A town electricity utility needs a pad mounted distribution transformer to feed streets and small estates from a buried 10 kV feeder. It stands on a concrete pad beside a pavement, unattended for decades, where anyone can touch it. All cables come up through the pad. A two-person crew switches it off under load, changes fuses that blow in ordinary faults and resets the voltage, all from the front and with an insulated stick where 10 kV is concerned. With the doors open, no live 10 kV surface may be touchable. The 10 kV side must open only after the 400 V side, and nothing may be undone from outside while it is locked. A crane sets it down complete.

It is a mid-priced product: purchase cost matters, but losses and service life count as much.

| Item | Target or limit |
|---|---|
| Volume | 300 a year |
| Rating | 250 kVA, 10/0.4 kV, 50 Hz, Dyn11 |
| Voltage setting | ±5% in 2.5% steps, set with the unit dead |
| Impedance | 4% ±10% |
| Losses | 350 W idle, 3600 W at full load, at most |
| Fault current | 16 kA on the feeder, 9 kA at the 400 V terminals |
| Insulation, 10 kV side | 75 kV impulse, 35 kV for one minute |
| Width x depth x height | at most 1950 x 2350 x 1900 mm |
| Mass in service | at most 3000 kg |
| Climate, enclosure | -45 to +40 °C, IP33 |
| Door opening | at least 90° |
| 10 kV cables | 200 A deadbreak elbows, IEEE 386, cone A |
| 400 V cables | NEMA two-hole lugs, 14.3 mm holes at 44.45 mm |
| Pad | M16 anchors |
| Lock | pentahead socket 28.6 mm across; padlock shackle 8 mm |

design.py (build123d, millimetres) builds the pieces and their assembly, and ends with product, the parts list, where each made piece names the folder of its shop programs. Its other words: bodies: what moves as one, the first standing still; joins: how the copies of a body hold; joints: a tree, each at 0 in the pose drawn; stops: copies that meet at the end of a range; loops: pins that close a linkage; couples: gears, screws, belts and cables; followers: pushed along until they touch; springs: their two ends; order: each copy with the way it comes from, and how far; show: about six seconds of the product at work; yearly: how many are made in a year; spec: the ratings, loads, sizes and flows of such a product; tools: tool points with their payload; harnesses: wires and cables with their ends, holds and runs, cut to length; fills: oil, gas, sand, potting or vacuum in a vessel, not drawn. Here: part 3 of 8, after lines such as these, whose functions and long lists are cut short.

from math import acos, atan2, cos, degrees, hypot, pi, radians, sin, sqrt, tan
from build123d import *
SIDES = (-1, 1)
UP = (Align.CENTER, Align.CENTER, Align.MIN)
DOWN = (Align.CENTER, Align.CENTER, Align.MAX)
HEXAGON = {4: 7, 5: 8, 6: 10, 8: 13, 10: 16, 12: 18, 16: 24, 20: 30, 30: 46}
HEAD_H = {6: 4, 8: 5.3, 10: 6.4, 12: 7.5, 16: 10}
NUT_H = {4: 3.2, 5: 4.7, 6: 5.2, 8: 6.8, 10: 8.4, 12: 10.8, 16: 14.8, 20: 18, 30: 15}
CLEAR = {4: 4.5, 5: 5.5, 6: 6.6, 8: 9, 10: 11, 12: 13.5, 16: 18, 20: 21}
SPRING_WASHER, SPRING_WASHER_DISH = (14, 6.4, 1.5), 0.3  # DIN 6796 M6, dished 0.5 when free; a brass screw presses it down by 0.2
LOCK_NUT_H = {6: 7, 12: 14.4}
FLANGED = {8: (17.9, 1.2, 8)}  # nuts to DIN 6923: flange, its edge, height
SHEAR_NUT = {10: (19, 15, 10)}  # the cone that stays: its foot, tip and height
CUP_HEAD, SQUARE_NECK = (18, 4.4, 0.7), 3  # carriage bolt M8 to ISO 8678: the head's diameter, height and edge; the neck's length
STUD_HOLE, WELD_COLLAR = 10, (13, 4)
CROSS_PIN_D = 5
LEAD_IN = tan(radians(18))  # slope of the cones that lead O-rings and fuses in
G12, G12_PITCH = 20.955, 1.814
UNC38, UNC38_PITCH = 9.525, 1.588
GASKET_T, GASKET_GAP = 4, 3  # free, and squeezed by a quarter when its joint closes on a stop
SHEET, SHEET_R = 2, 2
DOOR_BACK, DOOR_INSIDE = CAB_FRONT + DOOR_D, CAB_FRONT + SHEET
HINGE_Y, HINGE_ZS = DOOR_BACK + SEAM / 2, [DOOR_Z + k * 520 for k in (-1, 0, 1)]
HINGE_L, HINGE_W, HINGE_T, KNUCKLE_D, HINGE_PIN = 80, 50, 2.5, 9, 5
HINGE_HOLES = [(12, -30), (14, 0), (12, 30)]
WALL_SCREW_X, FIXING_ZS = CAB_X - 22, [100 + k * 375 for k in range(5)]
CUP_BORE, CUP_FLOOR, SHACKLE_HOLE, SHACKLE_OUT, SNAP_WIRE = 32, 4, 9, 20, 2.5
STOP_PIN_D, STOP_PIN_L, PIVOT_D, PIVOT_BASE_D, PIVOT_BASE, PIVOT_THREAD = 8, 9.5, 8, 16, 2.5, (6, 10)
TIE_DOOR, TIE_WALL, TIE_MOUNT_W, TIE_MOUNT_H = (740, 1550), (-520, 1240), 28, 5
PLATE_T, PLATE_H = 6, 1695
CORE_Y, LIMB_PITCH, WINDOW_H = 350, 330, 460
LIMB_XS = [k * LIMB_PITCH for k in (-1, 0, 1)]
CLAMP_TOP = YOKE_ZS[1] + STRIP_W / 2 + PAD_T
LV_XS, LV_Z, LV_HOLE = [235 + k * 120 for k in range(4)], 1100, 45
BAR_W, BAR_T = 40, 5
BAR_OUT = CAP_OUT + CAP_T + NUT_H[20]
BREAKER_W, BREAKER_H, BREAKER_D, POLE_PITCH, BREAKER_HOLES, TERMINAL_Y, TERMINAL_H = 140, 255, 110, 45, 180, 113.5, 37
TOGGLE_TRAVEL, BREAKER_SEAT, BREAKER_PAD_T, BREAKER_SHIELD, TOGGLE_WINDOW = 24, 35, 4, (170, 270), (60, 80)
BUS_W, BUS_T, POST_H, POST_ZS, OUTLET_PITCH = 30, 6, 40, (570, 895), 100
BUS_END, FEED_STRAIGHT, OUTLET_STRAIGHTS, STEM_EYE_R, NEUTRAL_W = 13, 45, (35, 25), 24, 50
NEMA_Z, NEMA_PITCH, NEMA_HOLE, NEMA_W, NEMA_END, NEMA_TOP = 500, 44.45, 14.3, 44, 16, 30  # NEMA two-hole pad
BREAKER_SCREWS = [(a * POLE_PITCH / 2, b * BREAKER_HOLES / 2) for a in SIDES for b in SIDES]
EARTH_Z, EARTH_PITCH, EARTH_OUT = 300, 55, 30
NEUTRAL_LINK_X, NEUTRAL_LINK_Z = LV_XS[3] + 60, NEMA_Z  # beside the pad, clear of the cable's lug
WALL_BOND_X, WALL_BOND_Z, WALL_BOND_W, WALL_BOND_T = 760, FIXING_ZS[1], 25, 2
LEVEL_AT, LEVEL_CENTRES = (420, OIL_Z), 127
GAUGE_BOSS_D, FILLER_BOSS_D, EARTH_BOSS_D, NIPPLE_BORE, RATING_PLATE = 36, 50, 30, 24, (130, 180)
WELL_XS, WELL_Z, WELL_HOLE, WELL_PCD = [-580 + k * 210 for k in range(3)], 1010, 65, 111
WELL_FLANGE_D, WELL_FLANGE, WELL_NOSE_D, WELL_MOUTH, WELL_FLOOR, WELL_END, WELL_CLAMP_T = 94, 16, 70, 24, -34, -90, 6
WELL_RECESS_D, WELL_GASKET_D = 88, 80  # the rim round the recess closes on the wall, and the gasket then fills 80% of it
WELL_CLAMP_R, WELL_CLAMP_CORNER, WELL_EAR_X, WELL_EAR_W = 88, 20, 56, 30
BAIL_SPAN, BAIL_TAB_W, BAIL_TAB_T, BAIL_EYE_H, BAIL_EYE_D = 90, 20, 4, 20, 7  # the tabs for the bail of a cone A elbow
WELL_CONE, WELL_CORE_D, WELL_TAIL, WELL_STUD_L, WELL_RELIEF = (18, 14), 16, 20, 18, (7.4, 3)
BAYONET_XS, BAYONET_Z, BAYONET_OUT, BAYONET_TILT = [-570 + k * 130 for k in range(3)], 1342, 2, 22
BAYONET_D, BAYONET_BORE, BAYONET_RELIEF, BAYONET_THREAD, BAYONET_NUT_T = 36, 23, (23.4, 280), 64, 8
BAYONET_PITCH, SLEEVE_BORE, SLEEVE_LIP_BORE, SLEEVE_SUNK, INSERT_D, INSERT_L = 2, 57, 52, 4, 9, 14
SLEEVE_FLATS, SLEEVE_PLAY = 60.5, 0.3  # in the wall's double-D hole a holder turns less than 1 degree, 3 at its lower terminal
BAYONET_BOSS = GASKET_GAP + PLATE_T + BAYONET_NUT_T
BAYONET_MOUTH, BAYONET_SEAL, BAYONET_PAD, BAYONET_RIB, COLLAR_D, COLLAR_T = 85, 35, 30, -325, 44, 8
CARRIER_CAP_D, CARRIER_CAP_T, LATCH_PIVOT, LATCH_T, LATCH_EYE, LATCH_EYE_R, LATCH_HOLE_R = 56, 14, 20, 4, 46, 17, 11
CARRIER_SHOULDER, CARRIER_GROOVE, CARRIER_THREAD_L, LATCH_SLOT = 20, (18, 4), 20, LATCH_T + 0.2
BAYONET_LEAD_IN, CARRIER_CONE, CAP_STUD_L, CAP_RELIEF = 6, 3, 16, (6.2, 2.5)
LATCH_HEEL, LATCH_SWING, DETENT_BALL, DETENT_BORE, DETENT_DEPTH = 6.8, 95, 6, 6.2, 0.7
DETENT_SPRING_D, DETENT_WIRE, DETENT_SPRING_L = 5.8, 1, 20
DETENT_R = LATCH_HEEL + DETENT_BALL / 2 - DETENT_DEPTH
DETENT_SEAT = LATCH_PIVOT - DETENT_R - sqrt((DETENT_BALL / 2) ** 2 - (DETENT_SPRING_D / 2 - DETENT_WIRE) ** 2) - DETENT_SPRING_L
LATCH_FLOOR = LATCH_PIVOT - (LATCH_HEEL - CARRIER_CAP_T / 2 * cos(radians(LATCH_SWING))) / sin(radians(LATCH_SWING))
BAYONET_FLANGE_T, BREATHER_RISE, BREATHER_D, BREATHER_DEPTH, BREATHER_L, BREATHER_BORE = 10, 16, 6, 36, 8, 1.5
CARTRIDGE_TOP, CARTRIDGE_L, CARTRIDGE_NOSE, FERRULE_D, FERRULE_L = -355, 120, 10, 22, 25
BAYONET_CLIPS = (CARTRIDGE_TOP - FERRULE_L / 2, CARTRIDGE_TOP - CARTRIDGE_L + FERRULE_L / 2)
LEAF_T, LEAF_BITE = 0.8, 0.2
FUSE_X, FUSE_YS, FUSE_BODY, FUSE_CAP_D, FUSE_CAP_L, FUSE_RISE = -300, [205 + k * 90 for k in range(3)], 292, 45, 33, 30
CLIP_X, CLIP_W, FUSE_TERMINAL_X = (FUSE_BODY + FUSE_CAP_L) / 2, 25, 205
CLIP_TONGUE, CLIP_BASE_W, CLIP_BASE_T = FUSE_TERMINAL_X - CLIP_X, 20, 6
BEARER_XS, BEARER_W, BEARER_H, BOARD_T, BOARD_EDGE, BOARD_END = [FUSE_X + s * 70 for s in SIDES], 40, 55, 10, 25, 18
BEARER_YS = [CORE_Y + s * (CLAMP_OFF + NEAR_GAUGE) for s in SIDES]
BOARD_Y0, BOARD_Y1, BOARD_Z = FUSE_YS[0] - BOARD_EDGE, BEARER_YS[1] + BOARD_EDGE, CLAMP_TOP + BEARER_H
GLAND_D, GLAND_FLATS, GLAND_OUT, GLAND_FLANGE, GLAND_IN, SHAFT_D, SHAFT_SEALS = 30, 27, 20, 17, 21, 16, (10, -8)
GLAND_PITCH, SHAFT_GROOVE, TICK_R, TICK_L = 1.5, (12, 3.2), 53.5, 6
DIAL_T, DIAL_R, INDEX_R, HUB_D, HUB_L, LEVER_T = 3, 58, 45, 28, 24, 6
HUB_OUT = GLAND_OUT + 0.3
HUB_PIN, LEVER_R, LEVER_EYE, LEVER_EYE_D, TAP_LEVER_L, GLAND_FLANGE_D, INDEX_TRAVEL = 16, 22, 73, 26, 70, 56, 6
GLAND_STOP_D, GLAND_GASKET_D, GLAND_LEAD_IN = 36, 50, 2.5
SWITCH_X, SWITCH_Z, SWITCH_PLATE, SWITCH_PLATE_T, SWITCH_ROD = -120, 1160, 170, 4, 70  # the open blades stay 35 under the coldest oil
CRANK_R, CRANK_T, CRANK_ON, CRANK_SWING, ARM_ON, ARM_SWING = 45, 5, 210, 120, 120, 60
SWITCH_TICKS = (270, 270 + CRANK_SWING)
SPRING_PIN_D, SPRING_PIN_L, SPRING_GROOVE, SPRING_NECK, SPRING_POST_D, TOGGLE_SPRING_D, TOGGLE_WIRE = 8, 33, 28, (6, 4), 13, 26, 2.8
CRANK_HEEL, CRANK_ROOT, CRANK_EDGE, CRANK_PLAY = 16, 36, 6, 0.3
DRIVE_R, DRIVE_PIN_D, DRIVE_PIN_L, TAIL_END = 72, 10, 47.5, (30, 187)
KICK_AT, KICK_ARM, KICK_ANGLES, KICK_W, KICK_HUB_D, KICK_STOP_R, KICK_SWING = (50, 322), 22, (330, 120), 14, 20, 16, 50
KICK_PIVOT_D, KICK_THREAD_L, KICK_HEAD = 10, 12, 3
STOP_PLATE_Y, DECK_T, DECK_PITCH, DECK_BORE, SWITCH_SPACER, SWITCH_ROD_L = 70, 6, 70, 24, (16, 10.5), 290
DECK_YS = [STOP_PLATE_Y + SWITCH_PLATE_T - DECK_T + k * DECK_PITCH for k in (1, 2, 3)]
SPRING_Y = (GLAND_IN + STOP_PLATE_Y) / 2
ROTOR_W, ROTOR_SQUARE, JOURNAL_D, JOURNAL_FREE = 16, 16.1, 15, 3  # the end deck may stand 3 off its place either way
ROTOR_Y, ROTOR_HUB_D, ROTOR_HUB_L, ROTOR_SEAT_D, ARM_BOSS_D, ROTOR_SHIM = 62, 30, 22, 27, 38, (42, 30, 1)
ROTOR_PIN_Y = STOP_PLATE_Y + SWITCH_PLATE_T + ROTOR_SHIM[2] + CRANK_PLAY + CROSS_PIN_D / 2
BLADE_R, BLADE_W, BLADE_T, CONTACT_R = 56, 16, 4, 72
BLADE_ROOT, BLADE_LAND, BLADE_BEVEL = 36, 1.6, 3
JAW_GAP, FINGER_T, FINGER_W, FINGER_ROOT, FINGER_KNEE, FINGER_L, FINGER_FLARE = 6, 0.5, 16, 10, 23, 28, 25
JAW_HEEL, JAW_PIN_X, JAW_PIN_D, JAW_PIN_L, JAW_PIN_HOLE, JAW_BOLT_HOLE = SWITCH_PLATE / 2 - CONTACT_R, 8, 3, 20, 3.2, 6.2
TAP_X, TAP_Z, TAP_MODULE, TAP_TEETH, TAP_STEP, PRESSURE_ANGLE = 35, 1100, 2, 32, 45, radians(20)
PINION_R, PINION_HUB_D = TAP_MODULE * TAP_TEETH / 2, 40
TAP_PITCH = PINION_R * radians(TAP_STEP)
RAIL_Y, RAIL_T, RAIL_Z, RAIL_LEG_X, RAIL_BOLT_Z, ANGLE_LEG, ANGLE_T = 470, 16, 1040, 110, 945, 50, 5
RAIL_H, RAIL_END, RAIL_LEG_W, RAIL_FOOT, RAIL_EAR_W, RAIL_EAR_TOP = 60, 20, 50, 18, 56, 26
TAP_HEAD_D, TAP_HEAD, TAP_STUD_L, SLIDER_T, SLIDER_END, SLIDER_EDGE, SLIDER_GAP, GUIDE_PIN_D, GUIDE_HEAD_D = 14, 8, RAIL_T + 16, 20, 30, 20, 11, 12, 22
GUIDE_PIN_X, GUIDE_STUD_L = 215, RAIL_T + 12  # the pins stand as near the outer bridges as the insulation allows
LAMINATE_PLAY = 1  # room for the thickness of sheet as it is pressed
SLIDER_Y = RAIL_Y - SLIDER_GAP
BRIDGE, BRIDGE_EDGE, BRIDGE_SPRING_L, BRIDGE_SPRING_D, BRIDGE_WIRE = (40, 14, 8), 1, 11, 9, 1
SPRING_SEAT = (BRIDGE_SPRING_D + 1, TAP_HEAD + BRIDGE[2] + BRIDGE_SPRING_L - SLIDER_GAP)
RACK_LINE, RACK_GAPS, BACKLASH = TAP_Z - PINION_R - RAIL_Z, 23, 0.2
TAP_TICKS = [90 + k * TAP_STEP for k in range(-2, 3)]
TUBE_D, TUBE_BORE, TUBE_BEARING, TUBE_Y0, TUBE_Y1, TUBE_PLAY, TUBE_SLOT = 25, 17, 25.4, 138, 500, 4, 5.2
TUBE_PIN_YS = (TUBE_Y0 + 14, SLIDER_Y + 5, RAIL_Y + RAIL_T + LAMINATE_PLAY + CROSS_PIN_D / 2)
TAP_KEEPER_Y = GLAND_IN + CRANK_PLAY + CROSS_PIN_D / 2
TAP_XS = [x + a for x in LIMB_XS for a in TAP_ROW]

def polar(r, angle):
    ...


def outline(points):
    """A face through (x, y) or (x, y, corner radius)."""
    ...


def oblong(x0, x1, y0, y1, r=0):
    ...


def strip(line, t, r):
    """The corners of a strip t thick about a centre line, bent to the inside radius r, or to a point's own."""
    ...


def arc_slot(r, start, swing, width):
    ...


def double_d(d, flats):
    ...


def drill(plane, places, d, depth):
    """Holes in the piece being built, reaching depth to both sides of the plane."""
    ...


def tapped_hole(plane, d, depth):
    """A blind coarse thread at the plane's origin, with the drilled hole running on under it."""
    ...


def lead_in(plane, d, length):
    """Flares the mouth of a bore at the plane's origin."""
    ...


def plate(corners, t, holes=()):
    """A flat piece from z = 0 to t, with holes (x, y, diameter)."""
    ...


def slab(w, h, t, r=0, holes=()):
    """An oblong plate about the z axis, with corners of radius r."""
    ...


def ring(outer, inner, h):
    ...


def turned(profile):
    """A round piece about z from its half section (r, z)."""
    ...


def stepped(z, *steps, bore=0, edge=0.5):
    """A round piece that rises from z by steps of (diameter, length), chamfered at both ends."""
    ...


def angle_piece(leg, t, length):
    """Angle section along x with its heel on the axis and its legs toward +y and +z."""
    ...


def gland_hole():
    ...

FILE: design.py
def make_neutral_bar():
    """It ends in a NEMA two-hole pad, and has an ear at the side for the earth link."""
    holes = [(LV_Z, CLEAR[20]), *[(z, CLEAR[8]) for z in POST_ZS], (NEMA_Z, NEMA_HOLE), (NEMA_Z - NEMA_PITCH, NEMA_HOLE)]
    x, foot, w = NEUTRAL_W / 2, NEMA_Z - NEMA_PITCH - NEMA_END - LV_Z, BAR_W / 2
    ear_x, ear_y = NEUTRAL_LINK_X - LV_XS[3], NEUTRAL_LINK_Z - LV_Z
    ear = [(x, ear_y - w, 4), (ear_x + w, ear_y - w, 4), (ear_x + w, ear_y + w, 4), (x, ear_y + w, 4)]
    return plate([(-x, foot, 4), (x, foot, 4), *ear, (x, x, 4), (-x, x, 4)], BUS_T, [(0, z - LV_Z, d) for z, d in holes] + [(ear_x, ear_y, CLEAR[12])])


def make_neutral_earth_link():
    rise, step = NEUTRAL_LINK_Z - EARTH_Z, BAR_OUT - EARTH_OUT - 1.5 * BAR_T
    with BuildPart() as link:
        with BuildSketch(Plane.YZ):
            add(outline(strip([(-BAR_W / 2, BAR_T / 2), (rise / 2, BAR_T / 2), (rise / 2, step), (rise + BAR_W / 2, step)], BAR_T, BAR_T)))
        extrude(amount=BAR_W / 2, both=True)
        drill(Plane.XY, [(0, 0), (0, rise)], CLEAR[12], BAR_OUT)
    return link.part


def make_earth_bar():
    x = 3 * EARTH_PITCH + BAR_W / 2
    return plate(oblong(-x, x, -BAR_W / 2, BAR_W / 2), BAR_T, [(k * EARTH_PITCH, 0, CLEAR[12]) for k in range(-3, 4)])


def make_wall_bond():
    """50 mm2 of copper from an earth boss on the tank to a bare land on a side wall's flange."""
    reach, w, t = WALL_SCREW_X - WALL_BOND_X, WALL_BOND_W / 2, WALL_BOND_T
    low = SHEET - EARTH_OUT + t / 2
    with BuildPart() as bond:
        with BuildSketch(Plane.XZ):
            add(outline(strip([(-EARTH_BOSS_D / 2, t / 2), (reach / 2, t / 2), (reach / 2, low), (reach + w, low)], t, t)))
        extrude(amount=w, both=True)
        drill(Plane.XY, [(0, 0)], CLEAR[12], t)
        drill(Plane.XY, [(reach, 0)], CLEAR[8], EARTH_OUT)
    return bond.part


# ---------------------------------------------------------------- HV wells and fuses

WELL_STUDS = [polar(WELL_PCD / 2, 30 + 120 * k) for k in range(3)]


def make_bushing_well():
    core, body, flange, nose = WELL_CORE_D / 2, WELL_HOLE / 2 - 0.75, WELL_FLANGE_D / 2, WELL_NOSE_D / 2
    return turned([(core, WELL_END), (17, WELL_END, 3), (body - 1, -45, 10), (body, GASKET_GAP), (WELL_RECESS_D / 2 - 0.1, GASKET_GAP),
                   (WELL_RECESS_D / 2, 0), (flange, 0), (flange - 0.3, WELL_FLANGE, 1), (nose, WELL_FLANGE), (nose - 0.2, WELL_MOUTH, 1),
                   (WELL_CONE[0], WELL_MOUTH), (WELL_CONE[1], WELL_FLOOR), (core, WELL_FLOOR)])


def make_well_conductor():
    """M10 for the lead, knurled in the resin, and 3/8-16 for the insert; both threads end in a relief."""
    relief = WELL_RELIEF[1]
    return stepped(WELL_END - 4 - WELL_TAIL, (10, WELL_TAIL - relief), WELL_RELIEF, (WELL_CORE_D, WELL_FLOOR - WELL_END + 4),
                   WELL_RELIEF, (UNC38, WELL_STUD_L - relief), edge=1)


def make_well_clamp():
    """An ear on each side carries a bail tab."""
    with BuildPart() as clamp:
        with BuildSketch():
            add(outline([(*polar(WELL_CLAMP_R, 30 + 120 * k), WELL_CLAMP_CORNER) for k in range(3)]))
            RectangleRounded(2 * WELL_EAR_X, WELL_EAR_W, 4)
        extrude(amount=WELL_CLAMP_T)
        drill(Plane.XY, [(0, 0)], WELL_NOSE_D + 1, WELL_CLAMP_T)
        drill(Plane.XY, WELL_STUDS, CLEAR[10], WELL_CLAMP_T)
    return clamp.part


def make_bail_tab():
    """The bail that comes with a deadbreak elbow hooks into the eyes of a pair, and locks the elbow on its cone."""
    r = BAIL_TAB_W / 2
    return plate([(-r, 0), (r, 0), (r, BAIL_EYE_H + r, r), (-r, BAIL_EYE_H + r, r)], BAIL_TAB_T, [(0, BAIL_EYE_H, BAIL_EYE_D)])


def make_well_gasket():
    return ring(WELL_GASKET_D, WELL_HOLE, GASKET_T)


BAYONET_SEAT = Plane.XY.rotated((BAYONET_TILT, 0, 0)).offset(-BAYONET_OUT - PLATE_T - GASKET_GAP)


def bayonet_casting():
    """Tube along z, with a flange and a boss that stand square to the tank's wall. It is cast round a threaded sleeve and two inserts."""
    end = CARTRIDGE_TOP - CARTRIDGE_L - 15
    with BuildPart() as housing:
        with Locations((0, 0, end)):
            Cylinder(BAYONET_D / 2, BAYONET_MOUTH - end, rotation=(0, 0, 180), align=UP)
        with Locations((0, 0, BAYONET_MOUTH)):
            Cylinder(COLLAR_D / 2, COLLAR_T, align=DOWN)  # the latch hooks under it
        with Locations((0, 0, BAYONET_RIB)):
            Cylinder(COLLAR_D / 2, COLLAR_T / 2)  # lengthens the creepage path from the upper clip to the wall
        with BuildSketch(BAYONET_SEAT):
            Circle(WELL_FLANGE_D / 2)
        extrude(amount=-BAYONET_FLANGE_T)
        with BuildSketch(BAYONET_SEAT):
            Circle(SLEEVE_BORE / 2)
        extrude(amount=BAYONET_BOSS)
        add(BAYONET_SEAT * make_bayonet_sleeve(), mode=Mode.SUBTRACT)
        with Locations(*[(0, -BAYONET_PAD / 2, z) for z in BAYONET_CLIPS]):
            Box(19, BAYONET_PAD, 20)  # pads for the contact clips
        with Locations(*[(s * 15.5, 0, z) for s in SIDES for z in BAYONET_CLIPS]):
            Box(12, BAYONET_D, 20, mode=Mode.SUBTRACT)  # room for their legs
        with Locations(*[(0, 0, z) for z in BAYONET_CLIPS]):
            Box(BAYONET_D, 19, 20, mode=Mode.SUBTRACT)  # windows, through which they press on the ferrules
        drill(Plane.XY, [(0, 0)], BAYONET_BORE, -end)
        lead_in(Plane.XY.offset(BAYONET_MOUTH), BAYONET_BORE, BAYONET_LEAD_IN)
        drill(Plane.XY.offset(end), [(0, 0)], *BAYONET_RELIEF)  # the two core pins meet at this step
        drill(Plane.XZ.offset(BAYONET_PAD), [(0, z) for z in BAYONET_CLIPS], INSERT_D, INSERT_L)
    return housing.part


def make_bayonet_housing():
    with BuildPart() as housing:
        add(bayonet_casting())
        drill(BAYONET_SEAT.offset(-BAYONET_FLANGE_T), [(0, BREATHER_RISE)], BREATHER_D, BREATHER_DEPTH)  # vent from the bore to the gas space
    return housing.part


def make_bayonet_breather():
    """Plug in the housing's vent: it passes gas, so that pressure lifts no oil up the tube, and lets no more than a drip through."""
    return stepped(-BREATHER_L, (BREATHER_D - 0.1, BREATHER_L), (9, 3), bore=BREATHER_BORE)


def make_bayonet_stop_ring():  # bonded to the flange round the gasket, it closes on the wall as a well's rim does
    return ring(WELL_FLANGE_D, WELL_RECESS_D, GASKET_GAP)


def make_bayonet_sleeve():
    """M64 x 2, knurled where it lies in the flange. Its two flats key it in the mould, in the resin and in the tank's wall."""
    with BuildPart() as sleeve:
        add(stepped(-SLEEVE_SUNK, (BAYONET_THREAD, SLEEVE_SUNK + BAYONET_BOSS), bore=SLEEVE_BORE, edge=1.2))
        with Locations((0, 0, -SLEEVE_SUNK)):
            add(ring(SLEEVE_BORE, SLEEVE_LIP_BORE, SLEEVE_SUNK))  # lip that passes the locknut's pull to the resin
        extrude(double_d(WELL_HOLE, SLEEVE_FLATS), BAYONET_THREAD, both=True, mode=Mode.INTERSECT)
    return sleeve.part


def make_bayonet_locknut():
    with BuildPart() as nut:
        with BuildSketch():
            RegularPolygon(40, 8, major_radius=False, rotation=22.5)
            Circle(BAYONET_THREAD / 2, mode=Mode.SUBTRACT)
        extrude(amount=BAYONET_NUT_T)
    return nut.part


def make_bayonet_clip():
    x = FERRULE_D / 2 - LEAF_BITE + LEAF_T / 2
    with BuildPart() as clip:
        with BuildSketch(Plane.XZ):
            add(outline(strip([(-x, BAYONET_PAD + 8), (-x, -LEAF_T / 2), (x, -LEAF_T / 2), (x, BAYONET_PAD + 8)], LEAF_T, 1.6)))
        extrude(amount=8, both=True)
        drill(Plane.XY, [(0, 0)], CLEAR[6], LEAF_T)
    return clip.part


def make_fuse_carrier():
    """Insulating rod, flush with the cartridge."""
    with BuildPart() as carrier:
        with Locations((0, 0, CARTRIDGE_TOP)):
            Cylinder(FERRULE_D / 2, CARRIER_SHOULDER - CARTRIDGE_TOP, align=UP)
        tapped_hole(-Plane.XY.offset(CARTRIDGE_TOP), 10, CARRIER_THREAD_L)
        tapped_hole(Plane.XY.offset(CARRIER_SHOULDER), 8, CARRIER_THREAD_L)
    return carrier.part


def make_carrier_plug():
    """It rises from the rod by a cone, and carries the O-ring. Its M8 stud is set in the rod with epoxy."""
    r, root, (neck, relief) = BAYONET_BORE / 2 - 0.1, CARRIER_GROOVE[0] / 2, CAP_RELIEF
    low, high = (BAYONET_SEAL + s * CARRIER_GROOVE[1] / 2 for s in SIDES)
    foot, tip = CARRIER_SHOULDER, CARRIER_SHOULDER - CAP_STUD_L
    with BuildPart() as plug:
        add(turned([(0, tip), (3, tip), (4, tip + 1), (4, foot - relief), (neck / 2, foot - relief), (neck / 2, foot), (r - CARRIER_CONE * LEAD_IN, foot),
                    (r, foot + CARRIER_CONE), (r, low), (root, low), (root, high), (r, high), (r, BAYONET_MOUTH - 1), (r - 1, BAYONET_MOUTH),
                    (0, BAYONET_MOUTH)]))
        tapped_hole(Plane.XY.offset(BAYONET_MOUTH), 8, CARRIER_THREAD_L)
    return plug.part


def make_carrier_cap():
    """Its M8 stud is set in the plug with epoxy. The floor of its slot stops the open latch, and is bored for the detent."""
    with BuildPart() as cap:
        add(stepped(-CAP_STUD_L, (8, CAP_STUD_L - CAP_RELIEF[1]), CAP_RELIEF, (CARRIER_CAP_D, CARRIER_CAP_T), edge=1))
        with BuildSketch():
            add(outline(oblong(-LATCH_SLOT / 2, LATCH_SLOT / 2, LATCH_FLOOR, CARRIER_CAP_D)))
        extrude(amount=CARRIER_CAP_T, mode=Mode.SUBTRACT)
        drill(Plane.XZ.offset(-CARRIER_CAP_D), [(0, CARRIER_CAP_T / 2)], DETENT_BORE, CARRIER_CAP_D - DETENT_SEAT)
        drill(Plane.YZ, [(LATCH_PIVOT, CARRIER_CAP_T / 2)], CROSS_PIN_D, CARRIER_CAP_D)
    return cap.part


def make_detent_spring():  # presses the ball into the latch's heel with 36 N
    return ring(DETENT_SPRING_D, DETENT_SPRING_D - 2 * DETENT_WIRE, DETENT_SPRING_L)


def make_bayonet_latch():
    """Hook with an eye for the insulated stick, about its pivot; y is the way out. A ball holds it shut or open, by two notches
    in its heel, against 5 N or more at the eye. Open, it stands past centre, so that a push on the eye keeps it on its stop."""
    w, collar, tube = CARRIER_CAP_T / 2, COLLAR_D / 2 + 0.4 - LATCH_PIVOT, BAYONET_D / 2 - LATCH_PIVOT
    hub, catch = LATCH_HEEL, -w - COLLAR_T - 0.4
    with BuildPart() as latch:
        with BuildSketch():
            add(outline([(-hub, -hub, hub), (collar, -hub), (collar, catch), (tube, catch), (tube, catch - 3), (6, catch - 10, 3),
                         (13, catch - 6, 5), (13, -hub, 4), (LATCH_EYE, -hub), (LATCH_EYE, hub), (-hub, hub, hub)]))
            with Locations(polar(DETENT_R, 180), polar(DETENT_R, 180 - LATCH_SWING)):
                Circle(DETENT_BALL / 2, mode=Mode.SUBTRACT)
            Circle(CROSS_PIN_D / 2 + 0.1, mode=Mode.SUBTRACT)
            with Locations((LATCH_EYE, 0)):
                Circle(LATCH_EYE_R)
                Circle(LATCH_HOLE_R, mode=Mode.SUBTRACT)
        extrude(amount=LATCH_T)
    return latch.part


def make_fuse_bearer():
    return plate(oblong(-BEARER_W / 2, BEARER_W / 2, BOARD_Y0 - CORE_Y, BOARD_Y1 - CORE_Y), BEARER_H, [(0, y - CORE_Y, CLEAR[10]) for y in BEARER_YS])


def make_fuse_board():
    x, ear = FUSE_TERMINAL_X + BOARD_END, BEARER_XS[1] - FUSE_X + BEARER_W / 2
    y0, y1, y2 = BOARD_Y0 - CORE_Y, FUSE_YS[-1] + BOARD_EDGE - CORE_Y, BOARD_Y1 - CORE_Y
    holes = [(s * a, y - CORE_Y, CLEAR[6]) for s in SIDES for a in (CLIP_X, FUSE_TERMINAL_X) for y in FUSE_YS]
    holes += [(a - FUSE_X, y - CORE_Y, CLEAR[10]) for a in BEARER_XS for y in BEARER_YS]
    return plate([(-x, y0, 6), (x, y0, 6), (x, y1, 6), (ear, y1, 6), (ear, y2, 6), (-ear, y2, 6), (-ear, y1, 6), (-x, y1, 6)], BOARD_T, holes)


def make_fuse_clip():
    """Lyre clip for a 45 cap to IEC 60282."""
    r, neck, low, high = FUSE_CAP_D / 2 - LEAF_BITE, 11, -45, 35  # each leg wraps the cap from low to high
    middle = r + LEAF_T / 2
    belly = polar(middle / cos(radians(high - low) / 2), (low + high) / 2)
    throat = polar(middle / cos(radians(6)), high + 6)
    leg = [(neck, LEAF_T / 2), (neck, FUSE_RISE + neck - middle * sqrt(2)), (belly[0], FUSE_RISE + belly[1], r),
           (throat[0], FUSE_RISE + throat[1]), (23, FUSE_RISE + 24)]
    with BuildPart() as clip:
        with BuildSketch(Plane.YZ):
            add(outline(strip([(-y, *rest) for y, *rest in leg[::-1]] + leg, LEAF_T, 2)))
        extrude(amount=CLIP_W / 2, both=True)
        add(plate(oblong(0, CLIP_TONGUE + 8, -7, 7, 4), LEAF_T))  # terminal tongue
        drill(Plane.XY, [(0, 0), (CLIP_TONGUE, 0)], CLEAR[6], LEAF_T)
    return clip.part

def make_clip_base():
    """Tapped M6 twice: clip, tongue and ring terminal are screwed to it metal to metal, so no contact pressure passes through the board.
    The clip's screw goes on through the board to a sprung nut, and the tip of the terminal's screw keys it there."""
    w = CLIP_BASE_W / 2
    return plate(oblong(-CLIP_W / 2, CLIP_TONGUE + w, -w, w), CLIP_BASE_T, [(0, 0, 6), (CLIP_TONGUE, 0, 6)])


# ---------------------------------------------------------------- glands and handles

def make_shaft_gland():
    """The step inside its gasket closes on the wall. Both mouths of the bore lead the O-rings in."""
    with BuildPart() as gland:
        add(stepped(-GLAND_IN, (GLAND_D, GLAND_IN - GLAND_FLANGE), (GLAND_FLANGE_D, GLAND_FLANGE - PLATE_T - GASKET_GAP),
                    (GLAND_STOP_D, GASKET_GAP), (GLAND_D, PLATE_T + GLAND_OUT), bore=SHAFT_D))
        for mouth in (Plane.XY.offset(GLAND_OUT), -Plane.XY.offset(-GLAND_IN)):
            lead_in(mouth, SHAFT_D, GLAND_LEAD_IN)
        with Locations(*[(s * (GLAND_FLATS / 2 + 2), 0, -PLATE_T) for s in SIDES]):
            Box(4, GLAND_D, PLATE_T + GLAND_OUT, align=UP, mode=Mode.SUBTRACT)  # flats key it to the wall and the dial
    return gland.part


def make_gland_gasket():
    return ring(GLAND_GASKET_D, GLAND_STOP_D, GASKET_T)


def handle_shaft(inner_y, pins):
    d, groove, (outer, inner) = SHAFT_D - 0.06, SHAFT_GROOVE[1], SHAFT_SEALS
    with BuildPart() as shaft:
        add(stepped(-inner_y, (d, inner_y + inner - groove / 2), SHAFT_GROOVE, (d, outer - inner - groove), SHAFT_GROOVE,
                    (d, HUB_OUT + HUB_L - outer - groove / 2), edge=1))
        drill(Plane.YZ, [(0, z) for z in pins], CROSS_PIN_D, SHAFT_D)
    return shaft.part


def make_switch_shaft():
    return handle_shaft(GLAND_IN + CRANK_PLAY + CRANK_T + 3, [HUB_OUT + HUB_PIN])


def make_tap_shaft():
    """Its middle pin lies behind the gland, and keeps it in when the index plunger is pulled."""
    return handle_shaft(TUBE_PIN_YS[0] + 13, [HUB_OUT + HUB_PIN, -TAP_KEEPER_Y, -TUBE_PIN_YS[0]])


def make_handle_hub():
    with BuildPart() as hub:
        add(stepped(0, (HUB_D, HUB_L), bore=SHAFT_D))
        drill(Plane.YZ, [(0, HUB_PIN)], CROSS_PIN_D, HUB_D)
    return hub.part


def make_switch_lever():  # its eye takes the hook of an insulated stick
    return plate(oblong(-LEVER_R, LEVER_R, -LEVER_EYE - LEVER_R, LEVER_R, LEVER_R), LEVER_T, [(0, 0, HUB_D + 0.2), (0, -LEVER_EYE, LEVER_EYE_D)])


def make_tap_lever():
    return plate([(-10, -TAP_LEVER_L, 6), (10, -TAP_LEVER_L, 6), (24, 0, 20), (12, INDEX_R + 14, 10), (-12, INDEX_R + 14, 10), (-24, 0, 20)], LEVER_T,
                 [(0, 0, HUB_D + 0.2), (0, INDEX_R, 12)])


def dial(angles, indexed):
    with BuildPart() as disc:
        with BuildSketch():
            Circle(DIAL_R)
            add(gland_hole(), mode=Mode.SUBTRACT)
        extrude(amount=DIAL_T)
        with Locations(*[Location((*polar(TICK_R, a), DIAL_T), a) for a in angles]):
            Box(TICK_L, 0.4, 0.3, align=DOWN, mode=Mode.SUBTRACT)  # position ticks
        if indexed:
            drill(Plane.XY, [polar(INDEX_R, a) for a in angles], 6.2, DIAL_T)
    return disc.part


def make_switch_dial():
    return dial(SWITCH_TICKS, False)


def make_tap_dial():
    return dial(TAP_TICKS, True)


# ---------------------------------------------------------------- load-break switch

SWITCH_RODS = [(a * SWITCH_ROD, b * SWITCH_ROD) for a in SIDES for b in SIDES]
JAW_HOLES = [(s * (CONTACT_R + x), 0, d) for s in SIDES for x, d in ((0, JAW_BOLT_HOLE), (JAW_PIN_X, JAW_PIN_HOLE))]


def switch_plate(t, bore, holes=(), slots=()):
    with BuildPart() as piece:
        add(slab(SWITCH_PLATE, SWITCH_PLATE, t, SWITCH_PLATE / 2 - SWITCH_ROD, [(0, 0, bore), *holes] + [(x, y, 10.2) for x, y in SWITCH_RODS]))
        for slot in slots:
            extrude(slot, t, both=True, mode=Mode.SUBTRACT)
    return piece.part


def make_switch_base():
    return switch_plate(SWITCH_PLATE_T, GLAND_D + 0.2, slots=[arc_slot(CRANK_R, CRANK_ON, CRANK_SWING, SPRING_PIN_D + 0.4)])


def make_switch_stop_plate():
    """It bears the rotor's hub and alone locates it endwise. Its slots stop the rotor's arm and the kick block."""
    arm_slot = arc_slot(CRANK_R, ARM_ON - ARM_SWING, ARM_SWING, SPRING_PIN_D + 0.4)
    block_slot = Pos(*polar(*KICK_AT)) * arc_slot(KICK_STOP_R, KICK_ANGLES[0], KICK_SWING, STOP_PIN_D + 0.3)
    return switch_plate(SWITCH_PLATE_T, ROTOR_HUB_D, [(*polar(*KICK_AT), 6.2)], [arm_slot, block_slot])


def make_switch_deck():
    return switch_plate(DECK_T, DECK_BORE, JAW_HOLES)


def make_switch_end_deck():
    return switch_plate(DECK_T, JOURNAL_D, JAW_HOLES)


def make_mechanism_spacer():
    return ring(*SWITCH_SPACER, STOP_PLATE_Y - GLAND_IN)


def make_deck_spacer():
    return ring(*SWITCH_SPACER, DECK_PITCH - DECK_T)


def crank(hub, pins, tail=None):
    """Tapered arm along x, with holes for pins (radius, diameter); tail is the end (radius, angle) of a second arm, which meets it in a boss."""
    tip = pins[-1][1] / 2 + CRANK_EDGE
    end, root = pins[-1][0] + tip, CRANK_ROOT / 2
    with BuildPart() as arm:
        with BuildSketch():
            add(outline([(-CRANK_HEEL, -root, 14), (end, -tip, 8), (end, tip, 8), (-CRANK_HEEL, root, 14)]))
            if tail:
                Circle(ARM_BOSS_D / 2)
                with PolarLocations(tail[0] / 2, 1, tail[1]):
                    SlotCenterToCenter(tail[0], KICK_W)
            add(hub, mode=Mode.SUBTRACT)
            for r, d in pins:
                with Locations((r, 0)):
                    Circle(d / 2 + 0.05, mode=Mode.SUBTRACT)
        extrude(amount=CRANK_T)
    return arm.part


def make_switch_crank():
    return crank(Circle(SHAFT_D / 2 + 0.05), [(CRANK_R, SPRING_PIN_D), (DRIVE_R, DRIVE_PIN_D)])


def make_rotor_arm():
    return crank(Circle(ROTOR_SEAT_D / 2 + 0.05), [(CRANK_R, SPRING_PIN_D)], TAIL_END)


def make_rotor_hub():
    """Welded into the arm, it runs in the stop plate. Its square drives the rotor and takes the spring's overhung pull with 4 MPa.
    One cross pin keeps the rotor in the hub and the hub in the plate, with 0.6 of float."""
    seat = STOP_PLATE_Y - CRANK_PLAY - ROTOR_Y
    with BuildPart() as hub:
        add(stepped(0, (ROTOR_SEAT_D, seat), (ROTOR_HUB_D - 0.2, ROTOR_HUB_L - seat)))
        Box(ROTOR_SQUARE, ROTOR_SQUARE, ROTOR_HUB_L, align=UP, mode=Mode.SUBTRACT)
        drill(Plane.YZ, [(0, ROTOR_PIN_Y - ROTOR_Y)], CROSS_PIN_D, ROTOR_HUB_D)
    return hub.part


def make_drive_pin():
    return stepped(0, (DRIVE_PIN_D, DRIVE_PIN_L))


def make_kick_block():
    """In the handle's last 15 degrees the crank's drive pin rocks it against the tail of the rotor's arm. Blades that stick are forced
    29 degrees, clear of their jaws, so the handle cannot stand at off while they are closed."""
    with BuildPart() as block:
        with BuildSketch():
            Circle(KICK_HUB_D / 2)
            for angle in KICK_ANGLES:
                with PolarLocations(KICK_ARM / 2, 1, angle):
                    SlotCenterToCenter(KICK_ARM, KICK_W)
        extrude(amount=CRANK_T)
        drill(Plane.XY, [(0, 0)], KICK_PIVOT_D + 0.2, CRANK_T)
        drill(Plane.XY, [polar(KICK_STOP_R, KICK_ANGLES[0])], STOP_PIN_D + 0.1, CRANK_T)
    return block.part


def make_kick_pivot():  # shoulder screw M6
    neck = CRANK_T + 2 * CRANK_PLAY
    with BuildPart() as pivot:
        add(stepped(-KICK_THREAD_L, (6, KICK_THREAD_L), (KICK_PIVOT_D, neck + 1)))
        with BuildSketch(Plane.XY.offset(neck)):
            RegularPolygon(HEXAGON[8] / 2, 6, major_radius=False)
        extrude(amount=KICK_HEAD)
    return pivot.part


def make_spring_post():
    """Its shoulder stands on the crank or arm. The spring's loop lies in a round-bottomed groove that is wider and deeper than its wire."""
    (neck, width), spigot = SPRING_NECK, SPRING_GROOVE - SPRING_Y + GLAND_IN + CRANK_PLAY + CRANK_T
    with BuildPart() as post:
        add(stepped(0, (SPRING_PIN_D, spigot), (SPRING_POST_D, SPRING_PIN_L - spigot)))
        add(turned(oblong(neck / 2, SPRING_POST_D, SPRING_GROOVE - width / 2, SPRING_GROOVE + width / 2, width / 2)), mode=Mode.SUBTRACT)
    return post.part


TOGGLE_SPRING_L = round(CRANK_R * sqrt(2), 1)  # from post to post


def make_toggle_spring():
    """Hooked round the necks of both posts, it pulls 48 N at rest and 195 N at dead centre.
    That throws the rotor over with up to 3 N m, against 1.5 N m of friction."""
    return ring(TOGGLE_SPRING_D, TOGGLE_SPRING_D - 2 * TOGGLE_WIRE, TOGGLE_SPRING_L)


ROTOR_L = DECK_YS[-1] - JOURNAL_FREE - ROTOR_Y


def make_switch_rotor():
    """Square bar along z, pinned in the hub. Its journal slides freely in the end deck, so no stack of spacers and decks can pinch it."""
    with BuildPart() as rotor:
        Box(ROTOR_W, ROTOR_W, ROTOR_L, align=UP)
        add(stepped(0, (JOURNAL_D - 0.1, ROTOR_L + DECK_T + 2 * JOURNAL_FREE)))
        drill(Plane.YZ, [(0, ROTOR_PIN_Y - ROTOR_Y)], CROSS_PIN_D, ROTOR_W)
    return rotor.part


def make_switch_blade():
    w, t, land, flat = BLADE_W / 2, BLADE_T / 2, BLADE_LAND / 2, BLADE_W / 2 - BLADE_BEVEL
    with BuildPart() as blade:
        with BuildSketch(Plane.YZ):
            add(outline([(-w, -land), (-flat, -t), (flat, -t), (w, -land), (w, land), (flat, t), (-flat, t), (-w, land)]))  # bevelled to enter the jaws
        extrude(amount=BLADE_R, both=True)
        with BuildSketch():
            add(outline([(-BLADE_ROOT, -w), (0, -20, 18), (BLADE_ROOT, -w), (BLADE_ROOT, w), (0, 20, 18), (-BLADE_ROOT, w)]))
        extrude(amount=t, both=True)
        Box(ROTOR_SQUARE, ROTOR_SQUARE, BLADE_T, mode=Mode.SUBTRACT)
    return blade.part


def make_contact_finger():
    """Its knee presses on the blade with 10 N, and its tip flares away."""
    middle = FINGER_T / 2
    knee = middle + (JAW_GAP - BLADE_T) / 2 + LEAF_BITE
    tip = knee - (FINGER_L - FINGER_KNEE) * tan(radians(FINGER_FLARE))
    with BuildPart() as finger:
        with BuildSketch(Plane.XZ):
            add(outline(strip([(JAW_HEEL, middle), (-FINGER_ROOT, middle), (-FINGER_KNEE, knee), (-FINGER_L, tip)], FINGER_T, 4 * FINGER_T)))
        extrude(amount=FINGER_W / 2, both=True)
        drill(Plane.XY, [(0, 0)], JAW_BOLT_HOLE, FINGER_T)
        drill(Plane.XY, [(JAW_PIN_X, 0)], JAW_PIN_HOLE, FINGER_T)
    return finger.part


def jaw_block(bolt_hole, pin_hole):
    w = FINGER_W / 2
    return plate(oblong(-w, JAW_HEEL, -w, w), JAW_GAP, [(0, 0, bolt_hole), (JAW_PIN_X, 0, pin_hole)])


def make_jaw_base():
    """Tapped M6: the bolt clamps both fingers and their spacer to it metal to metal, so no contact pressure passes through the deck.
    Its pin keys fingers, spacer and deck."""
    return jaw_block(6, JAW_PIN_D)


def make_contact_spacer():
    return jaw_block(JAW_BOLT_HOLE, JAW_PIN_HOLE)


# ---------------------------------------------------------------- tap changer

def make_tap_rail():
    """Upright board; its origin is the middle of the row of contacts."""
    x, foot, top = TAP_XS[-1] + RAIL_END, RAIL_BOLT_Z - RAIL_Z - RAIL_FOOT, TAP_Z - RAIL_Z + RAIL_EAR_TOP
    y, leg, half = RAIL_H / 2, RAIL_LEG_W / 2, RAIL_EAR_W / 2
    legs = [corner for a in (-RAIL_LEG_X, RAIL_LEG_X) for corner in ((a - leg, -y, 6), (a - leg, foot, 6), (a + leg, foot, 6), (a + leg, -y, 6))]
    ear = [(TAP_X + half, y, 6), (TAP_X + half, top, 20), (TAP_X - half, top, 20), (TAP_X - half, y, 6)]
    holes = [(a, 0, 6.1) for a in TAP_XS] + [(s * GUIDE_PIN_X, 0, 8.1) for s in SIDES] + [(TAP_X, TAP_Z - RAIL_Z, TUBE_BEARING)]
    holes += [(s * RAIL_LEG_X, RAIL_BOLT_Z - RAIL_Z, CLEAR[10]) for s in SIDES]
    return plate([(-x, -y, 6), *legs, (x, -y, 6), (x, y, 6), *ear, (-x, y, 6)], RAIL_T, holes)


def make_rail_bracket():
    with BuildPart() as bracket:
        add(angle_piece(ANGLE_LEG, ANGLE_T, RAIL_LEG_W))
        drill(Plane.XY, [(0, RAIL_Y + RAIL_T + ANGLE_T - BEARER_YS[1])], CLEAR[10], ANGLE_T)
        drill(Plane.XZ, [(0, RAIL_BOLT_Z - CLAMP_TOP)], CLEAR[10], ANGLE_T)
    return bracket.part


def make_tap_contact():
    return stepped(-TAP_STUD_L, (6, TAP_STUD_L), (TAP_HEAD_D, TAP_HEAD), edge=1)


def make_tap_slider():
    """Its back, with the pockets of the bridges, is z = 0; its upper edge is the rack."""
    m, line, flank = TAP_MODULE, RACK_LINE, tan(PRESSURE_ANGLE)
    half = pi * m / 4 + BACKLASH / 2
    gap = [(-half - 2 * m * flank, 2 * m), (1.25 * m * flank - half, -1.25 * m), (half - 1.25 * m * flank, -1.25 * m), (half + 2 * m * flank, 2 * m)]
    with BuildPart() as slider:
        with BuildSketch():
            add(outline(oblong(-LIMB_PITCH - SLIDER_END, LIMB_PITCH + SLIDER_END, -SLIDER_EDGE, line + m, 3)))
            with Locations((TAP_X, line)), GridLocations(pi * m, 0, RACK_GAPS, 1):
                add(outline(gap), mode=Mode.SUBTRACT)
            with GridLocations(2 * GUIDE_PIN_X, 0, 2, 1):
                SlotCenterToCenter(4 * TAP_PITCH, GUIDE_PIN_D, mode=Mode.SUBTRACT)
        extrude(amount=SLIDER_T)
        with BuildSketch():
            with GridLocations(LIMB_PITCH, 0, 3, 1):
                SlotOverall(BRIDGE[0] + 0.2, BRIDGE[1] + 0.2)
        extrude(amount=BRIDGE[2], mode=Mode.SUBTRACT)
        drill(Plane.XY, [(x, 0) for x in LIMB_XS], *SPRING_SEAT)
    return slider.part


def make_tap_bridge():
    with BuildPart() as bridge:
        with BuildSketch():
            SlotOverall(*BRIDGE[:2])
        extrude(amount=BRIDGE[2])
        chamfer(bridge.edges().group_by(Axis.Z)[0], BRIDGE_EDGE)
    return bridge.part


def make_bridge_spring():  # presses the bridge onto two contacts with 17 to 25 N
    return ring(BRIDGE_SPRING_D, BRIDGE_SPRING_D - 2 * BRIDGE_WIRE, BRIDGE_SPRING_L)


def make_slider_pin():
    return stepped(-GUIDE_STUD_L, (8, GUIDE_STUD_L), (GUIDE_PIN_D - 0.1, SLIDER_GAP + SLIDER_T + 0.25), (GUIDE_HEAD_D, 5))


def make_slider_spacer():  # a back stop: the bridges' springs keep the slider against the pins' heads
    return ring(GUIDE_HEAD_D, GUIDE_PIN_D, SLIDER_GAP - LAMINATE_PLAY)


def make_tap_tube():
    """It rocks on the shaft's pin, with 1 of play round the shaft, and in its short bearing: the core may stand 4 off the gland's axis.
    The slot takes up as much along the axis."""
    with BuildPart() as tube:
        add(ring(TUBE_D, TUBE_BORE, TUBE_Y1 - TUBE_Y0))
        drill(Plane.YZ, [(0, y - TUBE_Y0) for y in TUBE_PIN_YS[1:]], CROSS_PIN_D, TUBE_D)
        with BuildSketch(Plane.YZ):
            with Locations((0, TUBE_PIN_YS[0] - TUBE_Y0)):
                SlotCenterToCenter(2 * TUBE_PLAY, TUBE_SLOT, rotation=90)
        extrude(amount=TUBE_D, both=True, mode=Mode.SUBTRACT)
    return tube.part


def make_tap_pinion():
    base, root, tip = PINION_R * cos(PRESSURE_ANGLE), PINION_R - 1.25 * TAP_MODULE, PINION_R + TAP_MODULE

    def flank(r):
        pressure = acos(base / r)
        return polar(r, degrees((pi * TAP_MODULE / 4 - BACKLASH / 2) / PINION_R + tan(PRESSURE_ANGLE) - PRESSURE_ANGLE - tan(pressure) + pressure))

    upper = [flank(base + (tip - base) * k / 4) for k in range(5)]
    lower = [(x, -y) for x, y in upper]
    with BuildPart() as pinion:
        with BuildSketch(mode=Mode.PRIVATE) as tooth:
            with BuildLine():
                Spline(*upper)
                ThreePointArc(upper[-1], (tip, 0), lower[-1])
                Spline(*lower)
                Polyline(lower[0], (root - 1, lower[0][1]), (root - 1, upper[0][1]), upper[0])
            make_face()
        with BuildSketch():
            Circle(root)
            with PolarLocations(0, TAP_TEETH):
                add(tooth.sketch)
        extrude(amount=-SLIDER_T)
        Cylinder(PINION_HUB_D / 2, SLIDER_GAP - 0.3, align=UP)
        drill(Plane.XY, [(0, 0)], TUBE_D + 0.1, SLIDER_T)
        drill(Plane.YZ, [(0, TUBE_PIN_YS[1] - SLIDER_Y)], CROSS_PIN_D, PINION_HUB_D / 2)
    return pinion.part


# ---------------------------------------------------------------- bought parts

def make_bolt(m, length):
    with BuildPart() as bolt:
        with BuildSketch():
            RegularPolygon(HEXAGON[m] / 2, 6, major_radius=False)
        extrude(amount=HEAD_H[m])
        Cylinder(m / 2, length, align=DOWN)
    return bolt.part


def make_nut(m, flats=None, h=None):
    with BuildPart() as nut:
        with BuildSketch():
            RegularPolygon((flats or HEXAGON[m]) / 2, 6, major_radius=False)
            Circle(m / 2, mode=Mode.SUBTRACT)
        extrude(amount=h or NUT_H[m])
    return nut.part


def flanged_hexagon(m):
    flange, edge, h = FLANGED[m]
    with BuildPart() as head:
        with BuildSketch():
            RegularPolygon(HEXAGON[m] / 2, 6, major_radius=False)
        extrude(amount=h)
        add(turned([(0, 0), (flange / 2, 0), (flange / 2, edge), (m / 2, 2.5 * edge), (0, 2.5 * edge)]))
    return head.part


def make_shear_nut(m):
    """What stays once its hexagon has sheared off: a cone that gives a spanner no hold."""
    foot, tip, h = SHEAR_NUT[m]
    return turned([(m / 2, 0), (foot / 2, 0), (tip / 2, h), (m / 2, h)])


def make_flange_nut(m):
    with BuildPart() as nut:
        add(flanged_hexagon(m))
        drill(Plane.XY, [(0, 0)], m, FLANGED[m][2])
    return nut.part


def make_lock_nut(m):
    with BuildPart() as nut:
        add(make_nut(m))
        add(ring(0.9 * HEXAGON[m], m, LOCK_NUT_H[m]))
    return nut.part


def make_button_screw(length):
    with BuildPart() as screw:
        add(turned([(0, -length), (4, -length), (4, 0), (7, 0), (7, 0.7), (5.6, 3.6, 4), (2.8, 4.4), (0, 4.4)]))
        with BuildSketch(Plane.XY.offset(4.4)):
            RegularPolygon(2.5, 6, major_radius=False)
        extrude(amount=-2.6, mode=Mode.SUBTRACT)
    return screw.part


def make_carriage_bolt(length):
    """Its smooth head takes no tool, and its square neck keeps it from turning."""
    head, h, edge = CUP_HEAD
    dome = ((head / 2) ** 2 + (h - edge) ** 2) / (2 * (h - edge))
    with BuildPart() as bolt:
        with BuildSketch(Plane.XZ):
            with BuildLine():
                Polyline((0, h), (0, -length), (4, -length), (4, 0), (head / 2, 0), (head / 2, edge))
                RadiusArc((0, h), (head / 2, edge), dome)
            make_face()
        revolve(axis=Axis.Z)
        Box(8, 8, SQUARE_NECK, align=DOWN)
    return bolt.part


def make_hinge_screw():
    """One-way slot: a blade that is turned to undo it rides up two ramps."""
    slot, depth, reach = 1, 1, 3
    with BuildPart() as screw:
        add(turned([(0, -10), (2, -10), (2, -2.48), (4.48, 0), (0, 0)]))
        Box(2 * reach, slot, depth, align=DOWN, mode=Mode.SUBTRACT)
        for s in SIDES:
            with BuildSketch(Plane.YZ):
                add(outline([(s * slot / 2, -depth), (s * reach, 0), (s * slot / 2, 0)]))
            extrude(amount=s * reach, mode=Mode.SUBTRACT)
    return screw.part


def make_spring_washer():
    (outer, inner, t), dish, land = SPRING_WASHER, SPRING_WASHER_DISH, 1
    return turned([(inner / 2, dish), (outer / 2 - land, 0), (outer / 2, 0), (outer / 2, t), (inner / 2 + land, t + dish), (inner / 2, t + dish)])


def make_weld_stud(d, length):
    return stepped(0, (d + 1, 1), (d, length - 1), edge=0.2)


def make_well_stud(length):  # drawn-arc stud with its weld collar, ISO 13918 PD
    return stepped(0, WELD_COLLAR, (UNC38, length - WELD_COLLAR[1]), edge=0.2)


def make_o_ring(bore, cord):
    with BuildPart() as seal:
        Torus((bore + cord) / 2, cord / 2)
    return seal.part


def make_ball(d):
    with BuildPart() as ball:
        Sphere(d / 2)
    return ball.part


def make_spring_pin(length, d=CROSS_PIN_D):
    return stepped(-length / 2, (d, length), bore=0.6 * d, edge=0.4)


def hinge_leaf(side, knuckles):
    pitch, r = HINGE_L / 5, KNUCKLE_D / 2
    with BuildPart() as leaf:
        add(plate(oblong(side * (r + 0.2), side * HINGE_W / 2, -HINGE_L / 2, HINGE_L / 2), HINGE_T))
        for k in knuckles:
            with Locations((side * (r + 0.2) / 2, k * pitch, 0)):
                Box(r + 0.2, pitch - 0.1, HINGE_T, align=UP)
            with Locations(Location((0, k * pitch, r), (90, 0, 0))):
                Cylinder(r, pitch - 0.1)
        with Locations(*[(side * x, y, HINGE_T) for x, y in HINGE_HOLES]):
            CounterSinkHole(CLEAR[4] / 2, 4.48, counter_sink_angle=90)
    return leaf.part


def make_hinge_fixed_leaf():
    with BuildPart() as leaf:
        add(hinge_leaf(-1, (-2, 0, 2)))
        with Locations(Location((0, 0, KNUCKLE_D / 2), (90, 0, 0))):
            Cylinder(HINGE_PIN / 2, HINGE_L)
    return leaf.part


def make_hinge_moving_leaf():
    with BuildPart() as leaf:
        add(hinge_leaf(1, (-1, 1)))
        drill(Plane.XZ, [(0, KNUCKLE_D / 2)], HINGE_PIN + 0.06, HINGE_L)
    return leaf.part


def make_door_buffer():
    return stepped(0, (20, HINGE_Y - DOOR_INSIDE), edge=1)


def make_tie_mount():
    """The wire lies along y on its bridge, and the tie passes under this along x."""
    with BuildPart() as mount:
        add(slab(TIE_MOUNT_W, TIE_MOUNT_W, 2, 2))
        Box(6, 9, TIE_MOUNT_H, align=UP)
        with Locations((0, 0, 2)):
            Box(6, 5, 1.8, align=UP, mode=Mode.SUBTRACT)
    return mount.part


def make_well_insert():
    """200 A insert; its outer end is cone A."""
    collar = WELL_MOUTH + 36
    return turned([(UNC38 / 2, WELL_FLOOR), (WELL_CONE[1] - 0.03, WELL_FLOOR), (WELL_CONE[0] - 0.03, WELL_MOUTH), (33, WELL_MOUTH), (33, WELL_MOUTH + 18, 4),
                   (24.25, WELL_MOUTH + 18), (24.25, collar), (16.25, collar), (15.5, collar + 48), (3.95, collar + 48), (3.95, collar + 8), (0, collar + 8),
                   (0, WELL_FLOOR + 22), (UNC38 / 2, WELL_FLOOR + 22)])


def make_fuse_cartridge():
    """Its body is flush with both ferrules, and the cone of its end plug spreads the clips."""
    r, tip = FERRULE_D / 2, -CARTRIDGE_L - CARTRIDGE_NOSE
    return turned([(0, tip), (r - CARTRIDGE_NOSE * LEAD_IN, tip), (r, -CARTRIDGE_L), (r, 0), (5, 0), (5, 14), (4, 15), (0, 15)])


def make_backup_fuse():
    return stepped(-FUSE_BODY / 2 - FUSE_CAP_L, (FUSE_CAP_D, FUSE_CAP_L), (53, FUSE_BODY), (FUSE_CAP_D, FUSE_CAP_L), edge=1)


BREAKER_TERMINALS = [(k * POLE_PITCH, s * TERMINAL_Y) for s in (1, -1) for k in (-1, 0, 1)]


def make_breaker_case():
    with BuildPart() as case:
        Box(BREAKER_W, BREAKER_H, BREAKER_D, align=UP)
        with Locations(*[(x, y, TERMINAL_H - BREAKER_PAD_T) for x, y in BREAKER_TERMINALS]):
            Box(31.5, 28.1, BREAKER_D, align=UP, mode=Mode.SUBTRACT)
            Cylinder(5.5, 14, align=DOWN, mode=Mode.SUBTRACT)
        drill(Plane.XY, BREAKER_SCREWS, 5.4, BREAKER_D)
        drill(Plane.XY.offset(BREAKER_D), BREAKER_SCREWS, 10, BREAKER_D - BREAKER_SEAT)
        with Locations((0, 0, BREAKER_D)):
            Box(22.2, 20 + TOGGLE_TRAVEL, 12, align=DOWN, mode=Mode.SUBTRACT)
    return case.part


def make_breaker_pad():
    return slab(29.7, 28, BREAKER_PAD_T, holes=[(0, 0, 10)])


def make_breaker_toggle():
    return slab(22, 20, 34, 2)


def make_busbar_post():
    with BuildPart() as post:
        Cylinder(16, POST_H, align=UP)
        with BuildSketch(Plane.XY.offset(12)):
            RegularPolygon(20, 8)
        extrude(amount=16)
        for z in (0, POST_H):
            drill(Plane.XY.offset(z), [(0, 0)], 8, 14)
    return post.part


def make_level_gauge():
    with BuildPart() as gauge:
        add(slab(35, LEVEL_CENTRES + 32, 17, 8))
        with Locations((0, 0, 17)):
            Box(17.5, LEVEL_CENTRES - 26, 4, mode=Mode.SUBTRACT)
        with GridLocations(0, LEVEL_CENTRES, 1, 2):
            Cylinder(6, 21, align=DOWN)
        with BuildSketch(Plane.XY.offset(17)):
            with GridLocations(0, LEVEL_CENTRES, 1, 2):
                RegularPolygon(9, 6, major_radius=False)
        extrude(amount=5)
    return gauge.part


def dial_gauge(d, stem):
    with BuildPart() as gauge:
        add(stepped(-14 - stem, (8, stem), (G12, 14), (18, 24), (d, 26), edge=1.5))
        with BuildSketch():
            RegularPolygon(13.5, 6, major_radius=False)
        extrude(amount=10)
        with BuildSketch(Plane.XY.offset(50)):  # dial, scale and needle
            Circle(d / 2 - 5)
            with PolarLocations(d / 2 - 11, 13, -45, 270, endpoint=True):
                Rectangle(7, 1.2, mode=Mode.SUBTRACT)
            add(outline([(6, -9), (9, -5), polar(d / 2 - 16, 145)]), mode=Mode.SUBTRACT)
        extrude(amount=-2, mode=Mode.SUBTRACT)
    return gauge.part


def make_thermometer():
    return dial_gauge(100, 86)


def make_pressure_gauge():
    return dial_gauge(80, 3)


def make_relief_valve():
    with BuildPart() as valve:
        add(stepped(-14, (G12, 14), (24, 42), (6, 10)))
        with BuildSketch():
            RegularPolygon(13.5, 6, major_radius=False)
        extrude(amount=12)
        with Locations(Location((0, 0, 62), (90, 0, 0))):
            Torus(14, 1.5)  # pull ring
        drill(Plane.XY.offset(-14), [(0, 0)], 12, 30)
    return valve.part


def make_screw_plug(d, length, collar, flats, socket):
    with BuildPart() as plug:
        add(stepped(-length, (d, length), collar))
        with BuildSketch(Plane.XY.offset(collar[1])):
            RegularPolygon(flats / 2, 6, major_radius=False)
        extrude(amount=-socket, mode=Mode.SUBTRACT)
    return plug.part


def make_snap_ring():
    with BuildPart() as wire:
        Torus(CUP_BORE / 2, SNAP_WIRE / 2, major_angle=318)
    return wire.part
